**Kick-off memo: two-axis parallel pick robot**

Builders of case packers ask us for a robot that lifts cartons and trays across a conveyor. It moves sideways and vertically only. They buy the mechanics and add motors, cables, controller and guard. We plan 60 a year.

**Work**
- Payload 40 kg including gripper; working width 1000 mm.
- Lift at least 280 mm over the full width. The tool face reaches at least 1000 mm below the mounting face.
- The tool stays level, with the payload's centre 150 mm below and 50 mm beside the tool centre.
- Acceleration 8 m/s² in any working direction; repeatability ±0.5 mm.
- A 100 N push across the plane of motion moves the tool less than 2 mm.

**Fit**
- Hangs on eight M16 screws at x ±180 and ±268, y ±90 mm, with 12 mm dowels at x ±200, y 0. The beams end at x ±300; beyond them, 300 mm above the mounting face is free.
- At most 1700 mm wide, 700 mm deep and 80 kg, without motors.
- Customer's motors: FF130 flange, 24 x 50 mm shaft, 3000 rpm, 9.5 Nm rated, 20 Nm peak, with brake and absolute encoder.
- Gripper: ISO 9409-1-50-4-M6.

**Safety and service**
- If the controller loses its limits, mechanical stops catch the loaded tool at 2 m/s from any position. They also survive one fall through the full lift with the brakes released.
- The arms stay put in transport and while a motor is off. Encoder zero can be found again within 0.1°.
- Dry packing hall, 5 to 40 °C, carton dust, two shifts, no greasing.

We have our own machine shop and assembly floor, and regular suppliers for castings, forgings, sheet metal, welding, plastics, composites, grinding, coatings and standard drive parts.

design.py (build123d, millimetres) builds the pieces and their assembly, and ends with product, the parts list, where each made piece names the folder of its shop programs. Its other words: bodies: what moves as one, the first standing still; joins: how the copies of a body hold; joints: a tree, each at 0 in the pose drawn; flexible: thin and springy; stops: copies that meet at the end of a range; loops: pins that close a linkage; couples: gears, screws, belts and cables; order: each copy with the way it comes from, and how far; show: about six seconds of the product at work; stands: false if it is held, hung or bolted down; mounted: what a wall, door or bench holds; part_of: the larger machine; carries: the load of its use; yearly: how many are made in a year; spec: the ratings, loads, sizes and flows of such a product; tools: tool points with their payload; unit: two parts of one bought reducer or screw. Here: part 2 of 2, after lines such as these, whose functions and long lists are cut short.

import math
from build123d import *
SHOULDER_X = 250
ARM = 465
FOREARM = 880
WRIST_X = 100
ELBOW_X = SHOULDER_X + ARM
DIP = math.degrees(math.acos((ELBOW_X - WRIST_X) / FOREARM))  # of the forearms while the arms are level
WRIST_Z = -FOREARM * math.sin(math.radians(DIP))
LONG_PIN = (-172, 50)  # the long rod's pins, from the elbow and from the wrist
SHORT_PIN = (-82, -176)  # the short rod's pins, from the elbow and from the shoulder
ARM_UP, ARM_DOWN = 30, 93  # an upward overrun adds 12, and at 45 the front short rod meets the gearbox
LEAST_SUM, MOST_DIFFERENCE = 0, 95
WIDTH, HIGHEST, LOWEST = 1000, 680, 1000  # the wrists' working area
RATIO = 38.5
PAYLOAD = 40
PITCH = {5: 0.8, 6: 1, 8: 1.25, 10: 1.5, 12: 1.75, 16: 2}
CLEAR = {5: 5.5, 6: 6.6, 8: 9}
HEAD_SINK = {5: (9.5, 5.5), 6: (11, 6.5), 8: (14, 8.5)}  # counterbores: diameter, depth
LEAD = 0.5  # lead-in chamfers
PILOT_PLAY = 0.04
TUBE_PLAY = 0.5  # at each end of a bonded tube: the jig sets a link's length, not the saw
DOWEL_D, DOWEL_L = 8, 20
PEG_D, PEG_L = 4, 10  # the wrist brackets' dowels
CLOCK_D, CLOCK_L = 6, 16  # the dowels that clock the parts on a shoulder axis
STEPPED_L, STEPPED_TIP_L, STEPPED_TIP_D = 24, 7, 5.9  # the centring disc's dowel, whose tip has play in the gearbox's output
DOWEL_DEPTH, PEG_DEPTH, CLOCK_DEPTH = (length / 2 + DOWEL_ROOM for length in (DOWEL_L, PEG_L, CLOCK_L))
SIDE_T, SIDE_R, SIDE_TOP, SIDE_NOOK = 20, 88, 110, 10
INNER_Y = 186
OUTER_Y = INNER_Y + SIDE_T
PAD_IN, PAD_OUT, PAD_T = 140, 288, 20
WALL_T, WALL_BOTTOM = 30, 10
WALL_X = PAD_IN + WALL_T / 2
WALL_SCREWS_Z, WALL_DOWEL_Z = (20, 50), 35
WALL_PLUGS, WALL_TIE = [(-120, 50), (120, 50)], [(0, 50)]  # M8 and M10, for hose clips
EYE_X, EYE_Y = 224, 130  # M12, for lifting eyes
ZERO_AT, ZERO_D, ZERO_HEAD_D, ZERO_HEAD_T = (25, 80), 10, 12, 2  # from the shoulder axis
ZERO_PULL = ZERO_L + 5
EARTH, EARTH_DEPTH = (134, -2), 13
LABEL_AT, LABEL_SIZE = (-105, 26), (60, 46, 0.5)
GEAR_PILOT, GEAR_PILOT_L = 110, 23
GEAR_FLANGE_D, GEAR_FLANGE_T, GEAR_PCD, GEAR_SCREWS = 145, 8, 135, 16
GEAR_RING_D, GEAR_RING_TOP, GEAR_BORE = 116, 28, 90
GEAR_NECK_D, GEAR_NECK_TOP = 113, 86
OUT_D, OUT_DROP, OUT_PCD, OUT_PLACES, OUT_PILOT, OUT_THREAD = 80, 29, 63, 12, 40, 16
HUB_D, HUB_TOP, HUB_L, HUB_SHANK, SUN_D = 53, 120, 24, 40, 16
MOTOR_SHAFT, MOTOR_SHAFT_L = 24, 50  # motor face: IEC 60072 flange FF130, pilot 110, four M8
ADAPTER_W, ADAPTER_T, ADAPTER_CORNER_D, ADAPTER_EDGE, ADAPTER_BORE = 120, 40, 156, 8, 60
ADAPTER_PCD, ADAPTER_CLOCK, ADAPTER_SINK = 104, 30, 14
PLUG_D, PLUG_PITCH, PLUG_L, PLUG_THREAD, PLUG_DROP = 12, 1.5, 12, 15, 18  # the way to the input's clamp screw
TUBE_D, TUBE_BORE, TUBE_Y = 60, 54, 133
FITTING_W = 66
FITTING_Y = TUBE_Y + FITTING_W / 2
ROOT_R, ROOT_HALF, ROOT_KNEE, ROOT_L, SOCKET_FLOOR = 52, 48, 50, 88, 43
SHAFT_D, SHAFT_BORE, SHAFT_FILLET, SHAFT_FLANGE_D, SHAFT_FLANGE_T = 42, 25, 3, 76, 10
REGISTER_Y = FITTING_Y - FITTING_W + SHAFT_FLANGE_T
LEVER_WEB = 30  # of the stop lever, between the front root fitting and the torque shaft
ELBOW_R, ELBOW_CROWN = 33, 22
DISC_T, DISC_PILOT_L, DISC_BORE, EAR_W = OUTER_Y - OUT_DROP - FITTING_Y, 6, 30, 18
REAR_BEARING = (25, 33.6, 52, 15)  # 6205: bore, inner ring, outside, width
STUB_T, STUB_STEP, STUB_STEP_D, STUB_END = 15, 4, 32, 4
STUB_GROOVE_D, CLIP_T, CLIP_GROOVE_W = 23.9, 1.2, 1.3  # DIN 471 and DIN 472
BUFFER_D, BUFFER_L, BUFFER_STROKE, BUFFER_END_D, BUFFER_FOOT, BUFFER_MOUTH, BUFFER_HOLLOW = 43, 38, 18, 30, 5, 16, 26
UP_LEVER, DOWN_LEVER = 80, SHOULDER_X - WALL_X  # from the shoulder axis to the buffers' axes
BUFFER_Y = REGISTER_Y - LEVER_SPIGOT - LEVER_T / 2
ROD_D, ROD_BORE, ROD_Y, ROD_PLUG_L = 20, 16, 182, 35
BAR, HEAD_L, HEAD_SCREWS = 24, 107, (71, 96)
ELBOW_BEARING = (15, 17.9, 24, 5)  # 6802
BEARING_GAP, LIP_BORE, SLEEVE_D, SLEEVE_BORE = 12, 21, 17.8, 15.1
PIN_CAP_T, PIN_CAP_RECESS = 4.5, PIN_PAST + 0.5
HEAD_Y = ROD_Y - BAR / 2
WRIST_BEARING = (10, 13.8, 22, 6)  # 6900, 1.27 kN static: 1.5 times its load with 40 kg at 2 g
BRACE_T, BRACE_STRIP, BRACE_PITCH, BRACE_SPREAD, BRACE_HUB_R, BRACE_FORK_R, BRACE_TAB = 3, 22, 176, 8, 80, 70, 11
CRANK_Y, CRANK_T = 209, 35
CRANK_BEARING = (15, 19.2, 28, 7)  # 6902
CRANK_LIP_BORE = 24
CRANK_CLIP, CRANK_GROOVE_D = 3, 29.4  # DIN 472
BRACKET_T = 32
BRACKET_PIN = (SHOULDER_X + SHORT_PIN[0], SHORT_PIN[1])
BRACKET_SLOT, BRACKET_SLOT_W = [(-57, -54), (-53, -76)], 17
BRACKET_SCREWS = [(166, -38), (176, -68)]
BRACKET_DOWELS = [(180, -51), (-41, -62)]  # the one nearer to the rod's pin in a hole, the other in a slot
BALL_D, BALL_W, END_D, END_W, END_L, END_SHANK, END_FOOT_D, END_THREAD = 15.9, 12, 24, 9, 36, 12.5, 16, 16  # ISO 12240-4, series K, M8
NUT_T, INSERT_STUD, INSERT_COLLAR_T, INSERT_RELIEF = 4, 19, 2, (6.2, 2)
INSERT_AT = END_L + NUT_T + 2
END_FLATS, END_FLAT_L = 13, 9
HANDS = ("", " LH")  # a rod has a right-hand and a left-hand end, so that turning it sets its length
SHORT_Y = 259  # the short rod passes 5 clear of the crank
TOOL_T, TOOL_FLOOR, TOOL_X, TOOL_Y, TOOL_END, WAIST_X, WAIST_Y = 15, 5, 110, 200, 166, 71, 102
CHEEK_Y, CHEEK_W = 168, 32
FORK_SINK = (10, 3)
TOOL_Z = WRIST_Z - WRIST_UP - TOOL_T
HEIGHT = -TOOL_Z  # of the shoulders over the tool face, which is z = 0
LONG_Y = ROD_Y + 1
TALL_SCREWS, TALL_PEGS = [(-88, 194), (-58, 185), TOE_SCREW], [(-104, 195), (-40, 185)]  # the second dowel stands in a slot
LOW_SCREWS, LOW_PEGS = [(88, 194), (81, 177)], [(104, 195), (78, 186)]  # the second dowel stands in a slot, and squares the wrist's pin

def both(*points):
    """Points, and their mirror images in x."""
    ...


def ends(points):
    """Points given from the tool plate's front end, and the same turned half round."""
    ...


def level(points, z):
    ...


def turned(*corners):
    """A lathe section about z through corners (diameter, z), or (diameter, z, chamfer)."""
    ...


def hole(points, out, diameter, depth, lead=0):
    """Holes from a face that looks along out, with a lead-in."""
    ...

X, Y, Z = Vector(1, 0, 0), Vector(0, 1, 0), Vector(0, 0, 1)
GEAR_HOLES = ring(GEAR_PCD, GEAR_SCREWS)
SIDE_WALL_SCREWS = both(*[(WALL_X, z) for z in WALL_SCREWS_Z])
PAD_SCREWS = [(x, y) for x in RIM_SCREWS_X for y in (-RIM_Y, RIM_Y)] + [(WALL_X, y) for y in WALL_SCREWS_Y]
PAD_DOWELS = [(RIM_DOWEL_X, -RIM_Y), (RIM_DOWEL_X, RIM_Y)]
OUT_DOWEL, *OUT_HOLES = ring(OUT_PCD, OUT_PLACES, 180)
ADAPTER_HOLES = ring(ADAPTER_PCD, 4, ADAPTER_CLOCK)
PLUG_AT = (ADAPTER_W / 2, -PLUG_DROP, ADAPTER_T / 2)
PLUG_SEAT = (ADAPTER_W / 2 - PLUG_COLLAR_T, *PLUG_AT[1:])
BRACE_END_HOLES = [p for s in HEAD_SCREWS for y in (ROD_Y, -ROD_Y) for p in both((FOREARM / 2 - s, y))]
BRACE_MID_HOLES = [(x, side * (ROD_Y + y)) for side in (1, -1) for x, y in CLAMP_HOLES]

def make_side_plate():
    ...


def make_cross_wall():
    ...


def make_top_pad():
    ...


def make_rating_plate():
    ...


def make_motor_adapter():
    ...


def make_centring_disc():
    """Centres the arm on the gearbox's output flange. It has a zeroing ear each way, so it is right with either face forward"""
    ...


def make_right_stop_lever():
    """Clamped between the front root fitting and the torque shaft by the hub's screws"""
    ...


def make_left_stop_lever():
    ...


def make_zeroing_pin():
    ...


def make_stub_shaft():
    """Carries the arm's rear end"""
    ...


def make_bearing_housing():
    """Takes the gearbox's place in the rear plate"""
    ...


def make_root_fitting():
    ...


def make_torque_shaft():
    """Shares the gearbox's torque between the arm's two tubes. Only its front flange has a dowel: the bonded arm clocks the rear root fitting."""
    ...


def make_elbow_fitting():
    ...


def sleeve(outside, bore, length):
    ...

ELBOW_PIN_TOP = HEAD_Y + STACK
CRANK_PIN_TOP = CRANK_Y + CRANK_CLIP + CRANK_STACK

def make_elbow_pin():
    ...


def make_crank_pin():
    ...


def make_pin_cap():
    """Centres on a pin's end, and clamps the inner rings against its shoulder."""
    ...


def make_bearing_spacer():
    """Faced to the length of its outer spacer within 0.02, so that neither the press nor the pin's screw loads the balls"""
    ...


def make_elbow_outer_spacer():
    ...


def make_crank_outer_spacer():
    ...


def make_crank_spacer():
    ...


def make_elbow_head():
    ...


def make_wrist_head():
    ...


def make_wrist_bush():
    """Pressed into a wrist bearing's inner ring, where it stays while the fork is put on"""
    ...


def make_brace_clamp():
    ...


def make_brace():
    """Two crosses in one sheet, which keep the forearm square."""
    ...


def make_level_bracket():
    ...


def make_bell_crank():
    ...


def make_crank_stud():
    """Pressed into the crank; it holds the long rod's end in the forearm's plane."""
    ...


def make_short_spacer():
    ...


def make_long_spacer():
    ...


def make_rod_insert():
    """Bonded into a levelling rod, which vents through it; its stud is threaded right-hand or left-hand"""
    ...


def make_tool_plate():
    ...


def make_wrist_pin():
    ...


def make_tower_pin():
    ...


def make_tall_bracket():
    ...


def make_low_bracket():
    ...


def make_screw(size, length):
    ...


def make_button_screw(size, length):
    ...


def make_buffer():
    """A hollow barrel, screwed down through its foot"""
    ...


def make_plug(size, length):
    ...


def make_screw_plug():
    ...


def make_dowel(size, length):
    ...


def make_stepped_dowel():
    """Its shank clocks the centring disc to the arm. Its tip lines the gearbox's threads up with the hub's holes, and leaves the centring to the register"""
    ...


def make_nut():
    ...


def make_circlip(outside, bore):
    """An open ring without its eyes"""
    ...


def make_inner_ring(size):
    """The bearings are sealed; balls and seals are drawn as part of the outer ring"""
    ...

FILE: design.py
def make_outer_ring(size):
    _, inner, outside, width = size
    with BuildPart() as outer:
        revolve(turned((inner + 0.4, 0), (outside, 0, 0.3), (outside, width, 0.3), (inner + 0.4, width)), Axis.Z)
    return outer.part


def make_rod_end():
    with BuildPart() as end:
        with BuildSketch():
            Polygon((END_D / 2 - 3, 0), (END_L, 0), (END_L, END_FOOT_D / 2), (END_L - 5, END_FOOT_D / 2), (END_L - 9, END_SHANK / 2), (END_D / 2 + 6, END_SHANK / 2),
                    (END_D / 2 - 3, END_W / 2 - 0.2), align=None)
        revolve(axis=Axis.X)
        Cylinder(END_D / 2, END_W)
        Sphere(BALL_D / 2 + 0.04, mode=Mode.SUBTRACT)
        hole([(END_L, 0, 0)], X, 8, END_THREAD)
        with Locations(*[(END_L, 0, side * (END_FLATS + END_FOOT_D) / 2) for side in (1, -1)]):
            Box(2 * END_FLAT_L, END_FOOT_D, END_FOOT_D, mode=Mode.SUBTRACT)
    return end.part


def make_rod_end_ball():
    with BuildPart() as ball:
        Sphere(BALL_D / 2)
        Cylinder(BALL_D, BALL_W, mode=Mode.INTERSECT)
        Cylinder(4, BALL_W, mode=Mode.SUBTRACT)
    return ball.part


def make_gearbox_housing():
    pilot = GEAR_PILOT - PILOT_PLAY
    with BuildPart() as housing:
        revolve(turned((GEAR_BORE, -GEAR_PILOT_L), (pilot, -GEAR_PILOT_L, 1), (pilot, 0), (GEAR_FLANGE_D, 0), (GEAR_FLANGE_D, GEAR_FLANGE_T, LEAD),
                       (GEAR_RING_D, GEAR_FLANGE_T), (GEAR_RING_D, GEAR_RING_TOP, 1), (GEAR_BORE, GEAR_RING_TOP)), Axis.Z)
        hole(level(GEAR_HOLES, GEAR_FLANGE_T), Z, CLEAR[5], GEAR_FLANGE_T)
    return housing.part


def make_gearbox_input_housing():
    pilot, bore = ADAPTER_BORE - PILOT_PLAY, HUB_SHANK + 0.1
    with BuildPart() as housing:
        revolve(turned((bore, GEAR_RING_TOP), (GEAR_NECK_D, GEAR_RING_TOP), (GEAR_NECK_D, GEAR_NECK_TOP), (pilot, GEAR_NECK_TOP),
                       (pilot, GEAR_NECK_TOP + 4, LEAD), (bore, GEAR_NECK_TOP + 4)), Axis.Z)
        hole(level(ADAPTER_HOLES, GEAR_NECK_TOP), Z, 6, 16)
        for way, z in ((Y, 68), (X.rotate(Axis.Z, -25), 58)):  # oil plugs
            hole([way * (GEAR_NECK_D / 2) + Z * z], way, 12, 1.5)
            hole([way * (GEAR_NECK_D / 2) + Z * z], way, 5, 5)
    return housing.part


def make_gearbox_output():
    """The output flange on the second stage's planet carrier"""
    carrier, top = GEAR_BORE - 0.1, GEAR_RING_TOP - 0.1
    with BuildPart() as output:
        revolve(turned((0, -OUT_DROP), (OUT_D, -OUT_DROP, LEAD), (OUT_D, -GEAR_PILOT_L), (carrier, -GEAR_PILOT_L), (carrier, top), (0, top)), Axis.Z)
        hole([(0, 0, -OUT_DROP)], -Z, OUT_PILOT, DISC_PILOT_L + 1, LEAD)
        hole([(0, 0, top)], Z, SUN_D + 0.2, top)
        hole(level(OUT_HOLES, -OUT_DROP), -Z, 8, OUT_THREAD)
        hole(level([OUT_DOWEL], -OUT_DROP), -Z, CLOCK_D, CLOCK_DEPTH, LEAD)
    return output.part


def make_gearbox_input():
    """The slit clamp hub for the motor's shaft, on the first sun; its clamp screw and the teeth aren't drawn"""
    with BuildPart() as hub:
        revolve(turned((0, 0.1), (SUN_D, 0.1), (SUN_D, GEAR_RING_TOP), (HUB_SHANK, GEAR_RING_TOP), (HUB_SHANK, HUB_TOP - HUB_L), (HUB_D, HUB_TOP - HUB_L),
                       (HUB_D, HUB_TOP, 1), (0, HUB_TOP)), Axis.Z)
        hole([(0, 0, HUB_TOP)], Z, MOTOR_SHAFT, MOTOR_SHAFT_L, 2)
        with Locations((0, 0, HUB_TOP)):
            Box(1.5, HUB_D, HUB_L, align=(Align.CENTER, Align.MAX, Align.MAX), mode=Mode.SUBTRACT)
        hole([(HUB_D / 2, -PLUG_DROP, GEAR_NECK_TOP + PLUG_AT[2])], X, 10, HUB_D / 2 - 12)  # over the clamp screw's head
    return hub.part


# ================================================================ Where the copies stand, what holds them and how they go together
# All screws take thread locker. Cap screws are class 12.9: M5 gearbox flange 9 Nm, M8 hub 40 Nm, M8 through a rod end 20 Nm on a hard washer,
# M8 in an elbow or crank pin 12 Nm, M6 brace 6 Nm, M5 bearing housing 6 Nm, M5 in a fork's pin 5 Nm.
PLACES, BODIES, JOINS, ORDER, STOPS = {}, {"frame": []}, [], [], []
ARMS = {1: "right", -1: "left"}
FRONT, REAR = -1, 1
ARM_TUBE_L, CROSS_TUBE_L = ARM - SOCKET_FLOOR - ELBOW_R - 2 * TUBE_PLAY, 2 * (TUBE_Y - ELBOW_R - TUBE_PLAY)
FOREARM_ROD_L = FOREARM - 2 * (HEAD_L + TUBE_PLAY)
ROD_TUBE_AT = INSERT_AT + INSERT_COLLAR_T


def stand(piece, body, *places):
    """Stands copies of a piece on a body, and gives their names."""
    known = PLACES.setdefault(piece, [])
    names = [f"{piece}-{len(known) + k + 1}" for k in range(len(places))]
    known += places
    BODIES.setdefault(body, []).extend(names)
    return names


def at(frame, points, z=0, flip=False):
    return [frame * Pos(x, y, z) * Rot(180 * flip, 0, 0) for x, y in points]


def along(frame, way):
    """A direction of a frame, in the product."""
    return [round(v, 6) for v in (frame * Pos(way)).position - frame.position]


def step(copies, frame=None, way=Z, travel=40):
    return {"put": copies, "from": along(frame, way), "travel": travel} if frame else {"put": copies}


def group(name, steps):
    ORDER.append({"group": name, "steps": steps})
    return [f"@{name}"]


def join(how, copies, other):
    JOINS.extend([copy, other[0], how] for copy in copies)


def half_turn(side):
    """The right half's frame, or the same turned half round for the left."""
    return Pos(0, 0, HEIGHT) * Rot(0, 0, 0 if side > 0 else 180)


def face(side):
    """The front, which carries the right arm's levelling linkage, or the rear with the left arm's: y up, z outward."""
    return half_turn(side) * Plane.XZ.location


def shoulder(side, end):
    """On a shoulder axis: x along the arm, z toward that end of the axis."""
    return Plane(origin=(side * SHOULDER_X, 0, HEIGHT), x_dir=(side, 0, 0), z_dir=(0, end, 0)).location


def elbow(side, end):
    """On an elbow axis: x along the forearm."""
    return shoulder(side, end) * Pos(ARM, 0) * Rot(0, 0, 180 - side * end * DIP)


def bearing(kind, inner_body, outer_body, place, seat):
    inner, outer = stand(f"{kind} inner ring", inner_body, place), stand(f"{kind} outer ring", outer_body, place)
    if seat:
        join("press", outer, seat)
    return inner + outer


def bearing_pair(kind, width, frame, z, arm, body, seat):
    """Two bearings with their outer and inner spacer, pressed in from the inner side by the outer rings."""
    return [step(bearing(f"{kind} bearing", arm, body, frame * Pos(0, 0, z + width + BEARING_GAP), seat), frame, -Z),
            step(stand(f"{kind} outer spacer", body, frame * Pos(0, 0, z + width)), frame, -Z),
            step(stand("Bearing spacer", arm, frame * Pos(0, 0, z + width)), frame, -Z),
            step(bearing(f"{kind} bearing", arm, body, frame * Pos(0, 0, z), seat), frame, -Z)]


def clocked(body, frame, z, seat, piece="Dowel 6x16", length=CLOCK_L):
    """A dowel with its middle at z on a shoulder's bolt circle, pressed into one of the parts that it clocks."""
    dowel = stand(piece, body, *at(frame, [OUT_DOWEL], z - length / 2))
    join("press", dowel, seat)
    return dowel


def cap_pin(body, frame, top):
    ORDER.extend([step(stand("Pin cap", body, frame * Pos(0, 0, top)), frame), step(stand("Screw M8x20", body, frame * Pos(0, 0, top + PIN_CAP_T)), frame)])


def pin_forks(piece, frame, points):
    """Pins from the inner side, and their screws from the outer."""
    ORDER.extend([step(stand(piece, "tool", *at(frame, points, CHEEK_Y)), frame, -Z),
                  step(stand("Button screw M5x12", "tool", *at(frame, points, CHEEK_Y + CHEEK_W - FORK_SINK[1])), frame)])


def lay_housing():
    plates = {side: stand("Side plate", "frame", face(side) * Pos(0, 0, INNER_Y)) for side in ARMS}
    walls = stand("Cross wall", "frame", *[half_turn(side) * Plane.YZ.offset(PAD_IN).location for side in ARMS])
    dowels = {side: stand("Dowel 8x20", "frame", *at(face(side), both((WALL_X, WALL_DOWEL_Z)), INNER_Y - DOWEL_L / 2)) for side in ARMS}
    for side in ARMS:  # each plate takes its dowels while it lies flat on the press's table
        join("press", dowels[side], plates[side])
    ORDER.extend([step(plates[-1]), step(dowels[-1], face(1)), step(walls, face(1))])
    ORDER.append(step(group("front plate", [step(plates[1]), step(dowels[1], face(-1))]), face(1)))
    for side in ARMS:
        ORDER.append(step(stand("Screw M8x25", "frame", *at(face(side), SIDE_WALL_SCREWS, OUTER_Y - HEAD_SINK[8][1])), face(side)))
    for side in ARMS:
        top = half_turn(side) * Pos(0, 0, SIDE_TOP)
        pins = stand("Dowel 8x20", "frame", *at(top, PAD_DOWELS, -DOWEL_L / 2))
        join("press", pins[:1], plates[side])
        join("press", pins[1:], plates[-side])
        plugs = at(half_turn(side) * Plane.YZ.offset(PAD_IN).location, WALL_PLUGS, flip=True)
        ORDER.extend([step(pins, top), step(stand("Top pad", "frame", top), top),
                      step(stand("Screw M8x25", "frame", *at(top, PAD_SCREWS, PAD_T - HEAD_SINK[8][1])), top),
                      step(stand("Blanking screw M12", "frame", top * Pos(EYE_X, side * EYE_Y, PAD_T)), top),
                      step(stand("Button screw M8x12", "frame", *plugs), top, -X)])
    label = stand("Rating plate", "frame", *at(face(1), [LABEL_AT], OUTER_Y))
    join("glue", label, plates[1])
    ORDER.extend([step(label, face(1)), step(stand("Earth washer", "frame", *at(face(-1), [EARTH], INNER_Y, True)), face(1)),
                  step(stand("Button screw M8x12", "frame", *at(face(-1), [EARTH], INNER_Y - 2, True)), face(1))])
    buffers = {}
    for side in ARMS:
        seats = {-ARM_UP: Plane(origin=(side * (PAD_IN + WALL_T), -BUFFER_Y, HEIGHT + UP_LEVER), z_dir=side * X).location,
                 ARM_DOWN: Plane(origin=(side * WALL_X, -BUFFER_Y, HEIGHT + WALL_BOTTOM), z_dir=-Z).location}
        for limit, seat in seats.items():
            buffers[side, limit] = stand("Buffer", "frame", seat)
            ORDER.extend([step(buffers[side, limit], seat), step(stand("Screw M8x20", "frame", seat * Pos(0, 0, BUFFER_FOOT)), seat, Z, 60)])
    return plates, buffers


def hub_screws(side, end, length, seat):
    """A root fitting's screws. They reach the room beside the torque shaft from below, the top ones from the arm's side.
    The front ones are driven through the rear flange's empty holes; the rear ones, whose heads face them, by an angle driver beside the shaft."""
    frame, upward = shoulder(side, end), -side * end
    low = [(x, y) for x, y in OUT_HOLES if upward * y < OUT_PCD / 8]
    ways = ((low, [[0, 0, -200]]), ([p for p in OUT_HOLES if p not in low], [[0, 0, 14], [200 * side, 0, 0], [0, 0, 200]]))
    return [{"put": stand(f"Screw M8x{length}", f"{ARMS[side]} arm", *at(frame, points, seat - SHAFT_FLANGE_T, True)), "path": [along(frame, Z * -(length + 2)), *way]}
            for points, way in ways]


def lay_arm(side, buffers):
    name, front, rear = f"{ARMS[side]} arm", shoulder(side, FRONT), shoulder(side, REAR)
    halves, roots, fittings = {}, {}, {}
    for end, word in ((FRONT, "front"), (REAR, "rear")):
        frame = shoulder(side, end) * Pos(0, 0, TUBE_Y)
        roots[end], fittings[end] = stand("Root fitting", name, frame), stand("Elbow fitting", name, frame * Pos(ARM, 0))
        axle = stand("Elbow pin" if end == side else "Crank pin", name, frame * Pos(ARM, 0, FITTING_W / 2))
        tube = stand("Arm tube", name, frame * Plane.YZ.offset(SOCKET_FLOOR + TUBE_PLAY).location)
        join("press", axle, fittings[end])
        join("glue", roots[end] + fittings[end], tube)
        halves[end] = group(f"{name} {word}", [step(fittings[end]), step(axle, frame), step(tube, frame, -X, 60), step(roots[end], frame, -X, 60)])
    cross = stand("Cross tube", name, front * Pos(ARM, 0, -CROSS_TUBE_L / 2))
    join("glue", fittings[FRONT] + fittings[REAR], cross)
    shaft = stand("Torque shaft", name, rear * Pos(0, 0, LEVER_WEB / 2))
    lever = stand(f"{ARMS[side].title()} stop lever", name, front * Pos(0, 0, REGISTER_Y))
    disc = stand("Centring disc", name, front * Pos(0, 0, FITTING_Y))
    dowelled_lever = group(f"{name} lever", [step(lever), step(clocked(name, front, REGISTER_Y, lever), front), step(clocked(name, front, REGISTER_Y - LEVER_WEB, lever), rear)])
    dowelled_disc = group(f"{name} disc", [step(disc), step(clocked(name, front, FITTING_Y + DISC_T / 2, disc, "Stepped dowel", STEPPED_L), rear)])
    arm = group(name, [step(halves[REAR]), *(step(part, front, Z, 60) for part in (cross, shaft, dowelled_lever, halves[FRONT], dowelled_disc))])
    ORDER.append(step(arm, front, X, 200))
    STOPS.extend({"joint": f"{ARMS[side]} shoulder", "at": limit, "between": buffers[side, limit] + lever} for limit in (-ARM_UP, ARM_DOWN))

    flange = face(1) * Pos(side * SHOULDER_X, 0, OUTER_Y)
    gearbox = stand("Gearbox housing", "frame", flange) + stand("Gearbox input housing", "frame", flange) + stand("Gearbox output", name, front * Pos(0, 0, OUTER_Y))
    gearbox += stand("Gearbox input", f"{ARMS[side]} input", flange)
    adapter = flange * Pos(0, 0, GEAR_NECK_TOP)
    seat = FITTING_Y + STUB_T + STUB_STEP
    stub, rings = stand("Stub shaft", name, rear * Pos(0, 0, FITTING_Y)), bearing("Rear bearing", name, "frame", rear * Pos(0, 0, seat), None)
    clip = stand("Shaft circlip", name, rear * Pos(0, 0, seat + REAR_BEARING[3]))
    join("press", rings[:1], stub)
    join("snap", clip, stub)
    axle = group(f"{name} stub", [step(stub), step(clocked(name, rear, FITTING_Y, stub), front), step(rings, rear), step(clip, rear)])
    ORDER.extend([step(gearbox, front, Z, 60), step(stand("Screw M5x20", "frame", *at(flange, GEAR_HOLES, GEAR_FLANGE_T)), front, Z, 30),
                  *hub_screws(side, FRONT, 120, REGISTER_Y - LEVER_WEB), step(axle, rear, Z, 80), *hub_screws(side, REAR, 80, REGISTER_Y),
                  step(stand("Bearing housing", "frame", rear * Pos(0, 0, OUTER_Y)), rear),
                  step(stand("Screw M5x20", "frame", *at(rear, GEAR_HOLES[::2], OUTER_Y + GEAR_FLANGE_T)), rear),
                  step(stand("Zeroing pin", f"{ARMS[side]} zeroing pin", flange * Pos(side * ZERO_AT[0], ZERO_AT[1])), front, Z, ZERO_PULL),
                  step(stand("Motor adapter", "frame", adapter), front, Z, 60),
                  step(stand("Screw M6x40", "frame", *at(adapter, ADAPTER_HOLES, ADAPTER_T - ADAPTER_SINK)), front, Z, 60),
                  step(stand("Screw plug", "frame", adapter * Pos(PLUG_SEAT) * Rot(0, 90, 0)), adapter, X, 20)])


def forearm_middle(side):
    return half_turn(side) * Pos((ELBOW_X + WRIST_X) / 2, 0, WRIST_Z / 2) * Rot(0, -DIP, 0)


def lay_forearm(side):
    """Each rod is built aside with its heads and bearings, and slid onto its elbow's pin."""
    name, arm = f"{ARMS[side]} forearm", f"{ARMS[side]} arm"
    for end, word in ((FRONT, "front"), (REAR, "rear")):
        top = elbow(side, end)
        foot = top * Pos(FOREARM, 0, ROD_Y) * Rot(0, 0, 180)
        rod = stand("Forearm rod", name, top * Pos(0, 0, ROD_Y) * Plane.YZ.offset(HEAD_L + TUBE_PLAY).location)
        clamp = stand("Brace clamp", name, forearm_middle(side) * Rot(0, 0, 0 if side * end > 0 else 180) * Pos(0, ROD_Y))
        head, eye = stand("Elbow head", name, top * Pos(0, 0, ROD_Y)), stand("Wrist head", name, foot)
        join("glue", head + eye, rod)
        join("clamp", clamp, rod)
        steps = [step(rod), step(clamp, top, X, FOREARM / 2), step(head, top, -X, 50), step(eye, top, X, 50)]
        steps += bearing_pair("Elbow", ELBOW_BEARING[3], top, HEAD_Y, arm, name, head)
        # Each wrist bearing takes its bush first, with an anvil under the inner ring, and then goes into the eye by its outer ring
        for which, outward in (("outer", foot), ("inner", foot * Rot(180, 0, 0))):
            rings = bearing("Wrist bearing", "tool", name, outward, eye)
            bush = stand("Wrist bush", "tool", outward * Pos(0, 0, WRIST_BEARING[3]))
            join("press", bush, rings)
            steps.append(step(group(f"{name} {word} {which} wrist bearing", [step(rings), step(bush, outward, Z, 15)]), foot, -Z, 20))
        ORDER.append(step(group(f"{name} {word}", steps), top, Z, 90))
    cap_pin(arm, elbow(side, side), ELBOW_PIN_TOP)


def lay_brace(side):
    """The brace goes on once the rods are pinned at both ends, so that the pins set their spacing."""
    name, middle = f"{ARMS[side]} forearm", forearm_middle(side)
    ORDER.extend([{"put": stand("Brace", name, middle * Pos(0, 0, BAR / 2)), "path": [along(middle, way) for way in (Z * 5, X * -15, Y * 500)]},
                  step(stand("Screw M6x16", name, *at(middle, BRACE_END_HOLES, BAR / 2 + BRACE_T)), middle),
                  step(stand("Screw M6x25", name, *at(middle, BRACE_MID_HOLES, BAR / 2 + BRACE_T)), middle)])


def lay_tool():
    plate = stand("Tool plate", "tool", half_turn(1) * Pos(0, 0, TOOL_Z))
    floor = half_turn(1) * Pos(0, 0, TOOL_Z)
    pegs = stand("Dowel 4x10", "tool", *at(floor, ends(TALL_PEGS + LOW_PEGS), TOOL_T - PEG_L / 2))
    join("press", pegs, plate)
    feet = [face(side) * Pos(0, TOOL_Z + TOOL_T, CHEEK_Y) for side in ARMS]
    tool = group("tool", [step(plate), step(pegs, floor), step(stand("Tall bracket", "tool", *feet) + stand("Low bracket", "tool", *feet), floor),
                          step(stand("Screw M5x16", "tool", *at(floor, ends(TALL_SCREWS + LOW_SCREWS), HEAD_SINK[5][1], True)), floor, -Z)])
    ORDER.append(step(tool, floor, -Z, 100))
    for side in ARMS:
        pin_forks("Wrist pin", face(side), both((WRIST_X, WRIST_Z)))


def lay_rod(name, piece, frame, length, ball_bodies):
    """A levelling rod from the frame's origin along its x: tube, two inserts, locknuts and rod ends."""
    tube = stand(piece, name, frame * Plane.YZ.offset(ROD_TUBE_AT).location)
    steps = [step(tube)]
    for end, body, hand in zip((frame, frame * Pos(length, 0) * Rot(0, 0, 180)), ball_bodies, HANDS):
        insert = stand(f"Rod insert{hand}", name, end * Plane.YZ.offset(INSERT_AT).location)
        join("glue", insert, tube)
        steps += [step(insert, end, -X, 50), step(stand(f"Locknut{hand}", name, end * Plane.YZ.offset(END_L).location), end, -X),
                  step(stand(f"Rod end{hand}", name, end) + stand(f"Rod end ball{hand}", body, end), end, -X)]
    return group(name, steps)


def lay_levelling(side, plate):
    frame, word = face(side), ARMS[side]
    arm, crank_body = f"{word} arm", f"{word} crank"
    dowels = stand("Dowel 8x20", "frame", *at(frame, BRACKET_DOWELS, OUTER_Y - DOWEL_L / 2))
    join("press", dowels, plate)
    ORDER.extend([step(dowels, frame), {"put": stand("Level bracket", "frame", frame * Pos(0, 0, OUTER_Y)), "path": [along(frame, Z * 15), along(frame, Y * -200)]},
                  step(stand("Screw M8x40", "frame", *at(frame, BRACKET_SLOT + BRACKET_SCREWS, OUTER_Y + BRACKET_T - HEAD_SINK[8][1])), frame, Z, 50)])

    pivot, foot = frame * Pos(ELBOW_X, 0), frame * Pos(WRIST_X, WRIST_Z) * Pos(*LONG_PIN)
    upper, lower, fixed = pivot * Pos(*LONG_PIN), pivot * Pos(*SHORT_PIN), frame * Pos(*BRACKET_PIN)
    long_rod = lay_rod(f"{word} long rod", "Long rod", upper * Pos(0, 0, LONG_Y) * Rot(0, 0, 180 + DIP), FOREARM, (crank_body, "tool"))
    ORDER.append({"put": long_rod, "path": [along(frame, Y * 30), along(frame, Z * 200)]})
    pin_forks("Tower pin", foot, [(0, 0)])

    crank, stud = stand("Bell crank", crank_body, pivot * Pos(0, 0, CRANK_Y)), stand("Crank stud", crank_body, upper * Pos(0, 0, CRANK_Y))
    clip = stand("Bore circlip", crank_body, pivot * Pos(0, 0, CRANK_Y + CRANK_CLIP - CLIP_T))
    join("press", stud, crank)
    join("snap", clip, crank)
    steps = [step(crank), step(stud, frame, -Z, 50), *bearing_pair("Crank", CRANK_BEARING[3], pivot, CRANK_Y + CRANK_CLIP, arm, crank_body, crank), step(clip, frame, -Z)]
    ORDER.extend([step(stand("Crank spacer", arm, pivot * Pos(0, 0, ELBOW_PIN_TOP)), frame, Z, 70), step(group(crank_body, steps), frame, Z, 100)])
    cap_pin(arm, pivot, CRANK_PIN_TOP)
    ORDER.append(step(stand("Button screw M8x30", crank_body, upper * Pos(0, 0, LONG_Y - BALL_W / 2) * Rot(180, 0, 0)), frame, -Z))

    short_rod = lay_rod(f"{word} short rod", "Short rod", fixed * Pos(0, 0, SHORT_Y), ARM, ("frame", crank_body))
    ball = SHORT_Y + BALL_W / 2
    ORDER.extend([step(stand("Long spacer", "frame", fixed * Pos(0, 0, OUTER_Y + BRACKET_T)) + stand("Short spacer", crank_body, lower * Pos(0, 0, CRANK_Y + CRANK_T)), frame),
                  step(short_rod, frame), step(stand("Washer M8", "frame", fixed * Pos(0, 0, ball)) + stand("Washer M8", crank_body, lower * Pos(0, 0, ball)), frame),
                  step(stand("Screw M8x45", "frame", fixed * Pos(0, 0, ball + 1.6)) + stand("Screw M8x45", crank_body, lower * Pos(0, 0, ball + 1.6)), frame, Z, 60)])


def lay_out():
    plates, buffers = lay_housing()
    for side in ARMS:
        lay_arm(side, buffers)
    for side in ARMS:
        lay_forearm(side)
    lay_tool()
    for side in ARMS:
        lay_brace(side)
    for side in ARMS:
        lay_levelling(side, plates[side])


def copies(name, piece):
    return [place * piece for place in PLACES[name]]


lay_out()

if __name__ == "__main__":
    assembly = Compound(children=[
        *copies("Side plate", make_side_plate()),  # Side plate
        *copies("Cross wall", make_cross_wall()),  # Cross wall
        *copies("Top pad", make_top_pad()),  # Top pad
        *copies("Rating plate", make_rating_plate()),  # Rating plate
        *copies("Zeroing pin", make_zeroing_pin()),  # Zeroing pin
        *copies("Buffer", make_buffer()),  # Buffer
        *copies("Gearbox housing", make_gearbox_housing()),  # Gearbox housing
        *copies("Gearbox input housing", make_gearbox_input_housing()),  # Gearbox input housing
        *copies("Gearbox output", make_gearbox_output()),  # Gearbox output
        *copies("Gearbox input", make_gearbox_input()),  # Gearbox input
        *copies("Motor adapter", make_motor_adapter()),  # Motor adapter
        *copies("Screw plug", make_screw_plug()),  # Screw plug
        *copies("Centring disc", make_centring_disc()),  # Centring disc
        *copies("Right stop lever", make_right_stop_lever()),  # Right stop lever
        *copies("Left stop lever", make_left_stop_lever()),  # Left stop lever
        *copies("Stub shaft", make_stub_shaft()),  # Stub shaft
        *copies("Bearing housing", make_bearing_housing()),  # Bearing housing
        *copies("Rear bearing inner ring", make_inner_ring(REAR_BEARING)),  # Rear bearing inner ring
        *copies("Rear bearing outer ring", make_outer_ring(REAR_BEARING)),  # Rear bearing outer ring
        *copies("Shaft circlip", make_circlip(30, STUB_GROOVE_D)),  # Shaft circlip
        *copies("Root fitting", make_root_fitting()),  # Root fitting
        *copies("Torque shaft", make_torque_shaft()),  # Torque shaft
        *copies("Arm tube", sleeve(TUBE_D, TUBE_BORE, ARM_TUBE_L)),  # Arm tube
        *copies("Cross tube", sleeve(TUBE_D, TUBE_BORE, CROSS_TUBE_L)),  # Cross tube
        *copies("Elbow fitting", make_elbow_fitting()),  # Elbow fitting
        *copies("Elbow pin", make_elbow_pin()),  # Elbow pin
        *copies("Crank pin", make_crank_pin()),  # Crank pin
        *copies("Pin cap", make_pin_cap()),  # Pin cap
        *copies("Bearing spacer", make_bearing_spacer()),  # Bearing spacer
        *copies("Elbow outer spacer", make_elbow_outer_spacer()),  # Elbow outer spacer
        *copies("Crank outer spacer", make_crank_outer_spacer()),  # Crank outer spacer
        *copies("Crank spacer", make_crank_spacer()),  # Crank spacer

        *copies("Elbow bearing inner ring", make_inner_ring(ELBOW_BEARING)),  # Elbow bearing inner ring
        *copies("Elbow bearing outer ring", make_outer_ring(ELBOW_BEARING)),  # Elbow bearing outer ring
        *copies("Elbow head", make_elbow_head()),  # Elbow head
        *copies("Wrist head", make_wrist_head()),  # Wrist head
        *copies("Forearm rod", sleeve(ROD_D, ROD_BORE, FOREARM_ROD_L)),  # Forearm rod
        *copies("Brace clamp", make_brace_clamp()),  # Brace clamp
        *copies("Brace", make_brace()),  # Brace
        *copies("Wrist bearing inner ring", make_inner_ring(WRIST_BEARING)),  # Wrist bearing inner ring
        *copies("Wrist bearing outer ring", make_outer_ring(WRIST_BEARING)),  # Wrist bearing outer ring
        *copies("Wrist bush", make_wrist_bush()),  # Wrist bush
        *copies("Wrist pin", make_wrist_pin()),  # Wrist pin
        *copies("Tower pin", make_tower_pin()),  # Tower pin
        *copies("Tool plate", make_tool_plate()),  # Tool plate
        *copies("Tall bracket", make_tall_bracket()),  # Tall bracket
        *copies("Low bracket", make_low_bracket()),  # Low bracket
        *copies("Level bracket", make_level_bracket()),  # Level bracket
        *copies("Bell crank", make_bell_crank()),  # Bell crank
        *copies("Crank bearing inner ring", make_inner_ring(CRANK_BEARING)),  # Crank bearing inner ring
        *copies("Crank bearing outer ring", make_outer_ring(CRANK_BEARING)),  # Crank bearing outer ring
        *copies("Crank stud", make_crank_stud()),  # Crank stud
        *copies("Bore circlip", make_circlip(CRANK_GROOVE_D, CRANK_LIP_BORE)),  # Bore circlip
        *copies("Short spacer", make_short_spacer()),  # Short spacer
        *copies("Long spacer", make_long_spacer()),  # Long spacer
        *copies("Short rod", sleeve(ROD_D, ROD_BORE, ARM - 2 * ROD_TUBE_AT)),  # Short rod
        *copies("Long rod", sleeve(ROD_D, ROD_BORE, FOREARM - 2 * ROD_TUBE_AT)),  # Long rod
        *copies("Rod insert", make_rod_insert()),  # Rod insert
        *copies("Locknut", make_nut()),  # Locknut
        *copies("Rod end", make_rod_end()),  # Rod end
        *copies("Rod end ball", make_rod_end_ball()),  # Rod end ball
        *copies("Rod insert LH", make_rod_insert()),  # Rod insert LH
        *copies("Locknut LH", make_nut()),  # Locknut LH
        *copies("Rod end LH", make_rod_end()),  # Rod end LH
        *copies("Rod end ball LH", make_rod_end_ball()),  # Rod end ball LH
        *copies("Dowel 8x20", make_dowel(DOWEL_D, DOWEL_L)),  # Dowel 8x20
        *copies("Dowel 6x16", make_dowel(CLOCK_D, CLOCK_L)),  # Dowel 6x16
        *copies("Stepped dowel", make_stepped_dowel()),  # Stepped dowel
        *copies("Dowel 4x10", make_dowel(PEG_D, PEG_L)),  # Dowel 4x10
        *copies("Washer M8", sleeve(16, 8.4, 1.6)),  # Washer M8
        *copies("Earth washer", sleeve(24, 8.4, 2)),  # Earth washer
        *copies("Blanking screw M12", make_plug(12, 12)),  # Blanking screw M12
        *copies("Button screw M5x12", make_button_screw(5, 12)),  # Button screw M5x12
        *copies("Button screw M8x12", make_button_screw(8, 12)),  # Button screw M8x12
        *copies("Button screw M8x30", make_button_screw(8, 30)),  # Button screw M8x30
        *copies("Screw M5x16", make_screw(5, 16)),  # Screw M5x16
        *copies("Screw M5x20", make_screw(5, 20)),  # Screw M5x20
        *copies("Screw M6x16", make_screw(6, 16)),  # Screw M6x16
        *copies("Screw M6x25", make_screw(6, 25)),  # Screw M6x25
        *copies("Screw M6x40", make_screw(6, 40)),  # Screw M6x40
        *copies("Screw M8x20", make_screw(8, 20)),  # Screw M8x20
        *copies("Screw M8x25", make_screw(8, 25)),  # Screw M8x25
        *copies("Screw M8x40", make_screw(8, 40)),  # Screw M8x40
        *copies("Screw M8x45", make_screw(8, 45)),  # Screw M8x45
        *copies("Screw M8x80", make_screw(8, 80)),  # Screw M8x80
        *copies("Screw M8x120", make_screw(8, 120)),  # Screw M8x120
    ])

ALU, HARD_ALU, STEEL = "aluminium 6061-T6", "aluminium 7075-T6", "alloy steel 42CrMo4"
STAINLESS, HARD_STAINLESS = "stainless steel 303", "stainless steel 420"
RED, CLEAR_ALU, BLACK, CARBON = "#a84a4f anodised aluminium", "#c4c4c7 anodised aluminium", "#262626 anodised aluminium", "#50514d plastic"
GEARBOX = f"two-stage planetary gearbox, size 110, flange output, ratio {RATIO}, 350 Nm rated, 530 Nm peak, sealed"


def made(name, material, finish, **more):
    return {name: {"folder": name.lower().replace(" ", "_"), "material": material, "finish": finish, **more}}


def thread(male, size, start, stop, pitch=None, left=False):
    return {"male": male, "d": size, "pitch": pitch or PITCH[size], "from": list(start), "to": list(stop), **({"left": True} if left else {})}


def rod_end(hand):
    name = f"rod end ISO 12240-4 K, M8{hand} female, maintenance-free"
    return {f"Rod end{hand}": {"bought": name, "material": "steel", "finish": "blackened steel", "grams": 37,
                               "threads": [thread(False, 8, (END_L, 0, 0), (END_L - END_THREAD, 0, 0), left=bool(hand))]},
            f"Rod end ball{hand}": {"bought": name, "material": "steel", "finish": "steel", "grams": 9}}


def carbon(name, outside, bore, length):
    grams = round(math.pi / 4 * (outside ** 2 - bore ** 2) * length * 1.55e-3)
    return {name: {"bought": f"roll-wrapped carbon fibre tube {outside} x {bore}, ground outside, cut to {length:g}", "material": "carbon fibre", "finish": CARBON, "grams": grams}}


def pivot(side, x, z, y=0):
    return {"at": [side * x, -side * y, HEIGHT + z], "axis": [0, side, 0]}


def hinge(name, on, moves, place, **more):
    return {"name": name, "type": "hinge", "on": on, "moves": moves, **place, **more}


def reach(x, depth, seconds):
    move = {}
    for side, word in ARMS.items():
        out = side * x + WRIST_X - SHOULDER_X
        far = math.hypot(out, depth)
        move[f"{word} shoulder"] = round(math.degrees(math.atan2(depth, out) - math.acos((ARM ** 2 + far ** 2 - FOREARM ** 2) / (2 * ARM * far))), 1)
    right, left = move.values()
    assert right + left >= LEAST_SUM and abs(right - left) <= MOST_DIFFERENCE
    return {"move": move, "seconds": seconds}


JOINTS, LOOPS = [], [{"between": ["left forearm", "tool"], **pivot(-1, WRIST_X, WRIST_Z, ROD_Y)}]
PINS_OUT = {f"{word} zeroing pin": ZERO_PULL for word in ARMS.values()}
for k, (side, word) in enumerate(ARMS.items(), 1):
    # A shoulder counts downward. It has its whole range only while the other arm follows within LEAST_SUM and MOST_DIFFERENCE: here half lowered.
    # The gearbox doesn't lock. As delivered the zeroing pin holds the arm; once that is out, the builder's braked motor must.
    JOINTS += [hinge(f"{word} shoulder", "frame", f"{word} arm", pivot(side, SHOULDER_X, 0), range=[-ARM_UP, ARM_DOWN],
                     after={**PINS_OUT, f"{ARMS[-side]} shoulder": 45}, holds_by=[f"Zeroing pin-{k}", f"Centring disc-{k}"]),
               {"name": f"{word} zeroing pin", "type": "slide", "on": "frame", "moves": f"{word} zeroing pin", "range": [0, ZERO_PULL], "loose": True,
                "at": [side * (SHOULDER_X + ZERO_AT[0]), -OUTER_Y, HEIGHT + ZERO_AT[1]], "axis": [0, FRONT, 0]},
               hinge(f"{word} input", "frame", f"{word} input", pivot(side, SHOULDER_X, 0)),
               hinge(f"{word} elbow", f"{word} arm", f"{word} forearm", pivot(side, ELBOW_X, 0)),
               hinge(f"{word} crank", f"{word} arm", f"{word} crank", pivot(side, ELBOW_X, 0, CRANK_Y + CRANK_T / 2)),
               # The rods hang on ball joints, and work as hinges because they stay in their plane
               hinge(f"{word} short rod", "frame", f"{word} short rod", pivot(side, *BRACKET_PIN, SHORT_Y)),
               hinge(f"{word} long rod", f"{word} crank", f"{word} long rod", pivot(side, ELBOW_X + LONG_PIN[0], LONG_PIN[1], LONG_Y))]
    LOOPS += [{"between": [f"{word} short rod", f"{word} crank"], **pivot(side, ELBOW_X + SHORT_PIN[0], SHORT_PIN[1], SHORT_Y)},
              {"between": [f"{word} long rod", "tool"], **pivot(side, WRIST_X + LONG_PIN[0], WRIST_Z + LONG_PIN[1], LONG_Y)}]
JOINTS.append(hinge("wrist", "right forearm", "tool", pivot(1, WRIST_X, WRIST_Z)))

product = {
    "name": "Two-axis parallel pick robot, 1000 mm, 40 kg",
    "yearly": 60,
    "pieces": {
        **made("Side plate", ALU, RED), **made("Cross wall", ALU, RED), **made("Top pad", ALU, RED), **made("Tool plate", HARD_ALU, RED),
        **made("Rating plate", "aluminium 5052-H32", "#0c0c0c anodised aluminium"),
        **made("Right stop lever", HARD_ALU, BLACK), **made("Left stop lever", HARD_ALU, BLACK),
        **made("Motor adapter", ALU, CLEAR_ALU), **made("Centring disc", HARD_ALU, CLEAR_ALU), **made("Bearing housing", ALU, CLEAR_ALU),
        **made("Stub shaft", STEEL, "blackened steel"), **made("Torque shaft", STEEL, "blackened steel"),
        **made("Root fitting", ALU, CLEAR_ALU), **made("Elbow fitting", ALU, CLEAR_ALU),
        **made("Elbow pin", STEEL, "zinc steel"), **made("Crank pin", STEEL, "zinc steel"),
        **made("Wrist pin", STEEL, "zinc steel"), **made("Tower pin", STEEL, "zinc steel"), **made("Zeroing pin", STEEL, "zinc steel"),
        **made("Pin cap", STAINLESS, "stainless steel"), **made("Bearing spacer", STAINLESS, "stainless steel"),
        **made("Elbow outer spacer", STAINLESS, "stainless steel"), **made("Crank outer spacer", STAINLESS, "stainless steel"),
        **made("Crank spacer", STAINLESS, "stainless steel"), **made("Wrist bush", STAINLESS, "stainless steel"),
        **made("Elbow head", HARD_ALU, BLACK), **made("Wrist head", HARD_ALU, BLACK), **made("Brace clamp", ALU, BLACK),
        **made("Brace", HARD_ALU, "#6e6e6b anodised aluminium"),
        **made("Tall bracket", HARD_ALU, CLEAR_ALU), **made("Low bracket", HARD_ALU, CLEAR_ALU),
        **made("Level bracket", ALU, CLEAR_ALU), **made("Bell crank", ALU, CLEAR_ALU), **made("Crank stud", STEEL, "#6c6c6c phosphated steel"),
        **made("Short spacer", STEEL, "blackened steel"), **made("Long spacer", STEEL, "blackened steel"),
        **made("Rod insert", HARD_STAINLESS, "stainless steel"), **made("Rod insert LH", HARD_STAINLESS, "stainless steel"),
        **carbon("Arm tube", TUBE_D, TUBE_BORE, ARM_TUBE_L), **carbon("Cross tube", TUBE_D, TUBE_BORE, CROSS_TUBE_L),
        **carbon("Forearm rod", ROD_D, ROD_BORE, FOREARM_ROD_L),
        **carbon("Short rod", ROD_D, ROD_BORE, ARM - 2 * ROD_TUBE_AT), **carbon("Long rod", ROD_D, ROD_BORE, FOREARM - 2 * ROD_TUBE_AT),
        "Gearbox housing": {"bought": GEARBOX, "material": "steel", "finish": "#3f4042 paint", "grams": 2200},
        "Gearbox input housing": {"bought": GEARBOX, "material": "aluminium", "finish": CLEAR_ALU, "grams": 2100,
                                  "threads": [thread(False, 6, (x, y, GEAR_NECK_TOP), (x, y, GEAR_NECK_TOP - 16)) for x, y in ADAPTER_HOLES]},
        "Gearbox output": {"bought": GEARBOX, "material": "steel", "finish": "steel", "grams": 2400,
                           "threads": [thread(False, 8, (x, y, -OUT_DROP), (x, y, OUT_THREAD - OUT_DROP)) for x, y in OUT_HOLES]},
        "Gearbox input": {"bought": GEARBOX, "material": "steel", "finish": "steel", "grams": 800},
        **rod_end(HANDS[0]), **rod_end(HANDS[1]),
        "Buffer": {"bought": f"axial profile buffer, co-polyester elastomer 55 Shore D, {BUFFER_D} x {BUFFER_L}, stroke {BUFFER_STROKE}, 112 J, 165 J once, with M8 fixing bush",
                   "material": "TPE", "finish": "#1c1c1c plastic", "grams": 37},
        "Screw plug": {"bought": "screw plug with collar DIN 908 M12x1.5", "material": "steel", "finish": "zinc steel", "grams": 12,
                       "threads": [thread(True, PLUG_D, (0, 0, 0), (0, 0, -PLUG_L), PLUG_PITCH)]},
        "Stepped dowel": {"bought": f"stepped dowel pin, hardened, shank {CLOCK_D} m6 x {STEPPED_L - STEPPED_TIP_L}, tip {STEPPED_TIP_D} x {STEPPED_TIP_L}",
                          "material": "steel", "finish": "steel", "grams": 5},
        "Shaft circlip": {"bought": "circlip DIN 471 25 x 1.2", "material": "spring steel", "finish": "blackened steel", "grams": 2, "flexible": True},
        "Bore circlip": {"bought": "circlip DIN 472 28 x 1.2", "material": "spring steel", "finish": "blackened steel", "grams": 1.8, "flexible": True},
        "Earth washer": {"bought": "large washer ISO 7093 M8, 24 x 2", "material": "steel", "finish": "zinc steel", "grams": 6},
        **{f"{kind} bearing {which} ring": {"bought": f"BEARING {number}"} for kind, number in (("Rear", 6205), ("Elbow", 6802), ("Crank", 6902), ("Wrist", 6900))
           for which in ("inner", "outer")},
        **{name: {"bought": name.replace(word, standard), "finish": "zinc steel"} for name in PLACES
           for word, standard in (("Screw M", "ISO4762 M"), ("Button screw M", "ISO7380 M"), ("Dowel ", "ISO2338 "), ("Washer M", "ISO7089 M")) if name.startswith(word)},
        "Blanking screw M12": {"bought": "ISO4026 M12x12", "finish": "zinc steel"},
        "Locknut": {"bought": "ISO4035 M8", "finish": "blackened steel"},
        "Locknut LH": {"bought": "thin nut DIN 439 M8 LH", "material": "steel", "finish": "blackened steel", "grams": 3,
                       "threads": [thread(False, 8, (0, 0, 0), (0, 0, NUT_T), left=True)]},
    },
    "bodies": BODIES,
    "joins": JOINS,
    "joints": JOINTS,
    "stops": STOPS,
    "loops": LOOPS,
    "couples": [{"follows": f"{word} input", "drive": f"{word} shoulder", "ratio": RATIO, "between": [f"Gearbox input-{k}", f"Gearbox output-{k}"], "unit": True}
                for k, word in enumerate(ARMS.values(), 1)],
    "tools": [{"on": "Tool plate-1", "at": [0, 0, HEIGHT + TOOL_Z], "payload_kg": PAYLOAD}],
    "order": ORDER,
    "show": [{"move": PINS_OUT, "seconds": 0.4}, reach(-WIDTH / 2, HIGHEST, 0.8), reach(-WIDTH / 2, LOWEST, 0.6), reach(-WIDTH / 2, HIGHEST, 0.6), reach(0, HIGHEST, 0.6),
             reach(WIDTH / 2, HIGHEST, 0.6), reach(WIDTH / 2, LOWEST, 0.6), reach(WIDTH / 2, HIGHEST, 0.6), reach(0, -WRIST_Z, 0.8)],
    "carries": [{"on": ["Tool plate-1"], "newtons": round(PAYLOAD * 9.81)}],
    "stands": False,
    "mounted": ["Top pad-1", "Top pad-2"],
    # Sold without drives, cables or boards: both motors stand still on the housing, and their power, brake and encoder cables run straight to the builder's cabinet
    "part_of": "case packer, whose builder adds the two servo motors, their cables, the controller and the guard",
    "spec": {"grams": 70000, "mates": [["Motor adapter-1", "PCD 130"], ["Motor adapter-2", "PCD 130"], ["Tool plate-1", "PCD 50"], ["Top pad-1", "M16"], ["Top pad-2", "M16"]]},
}
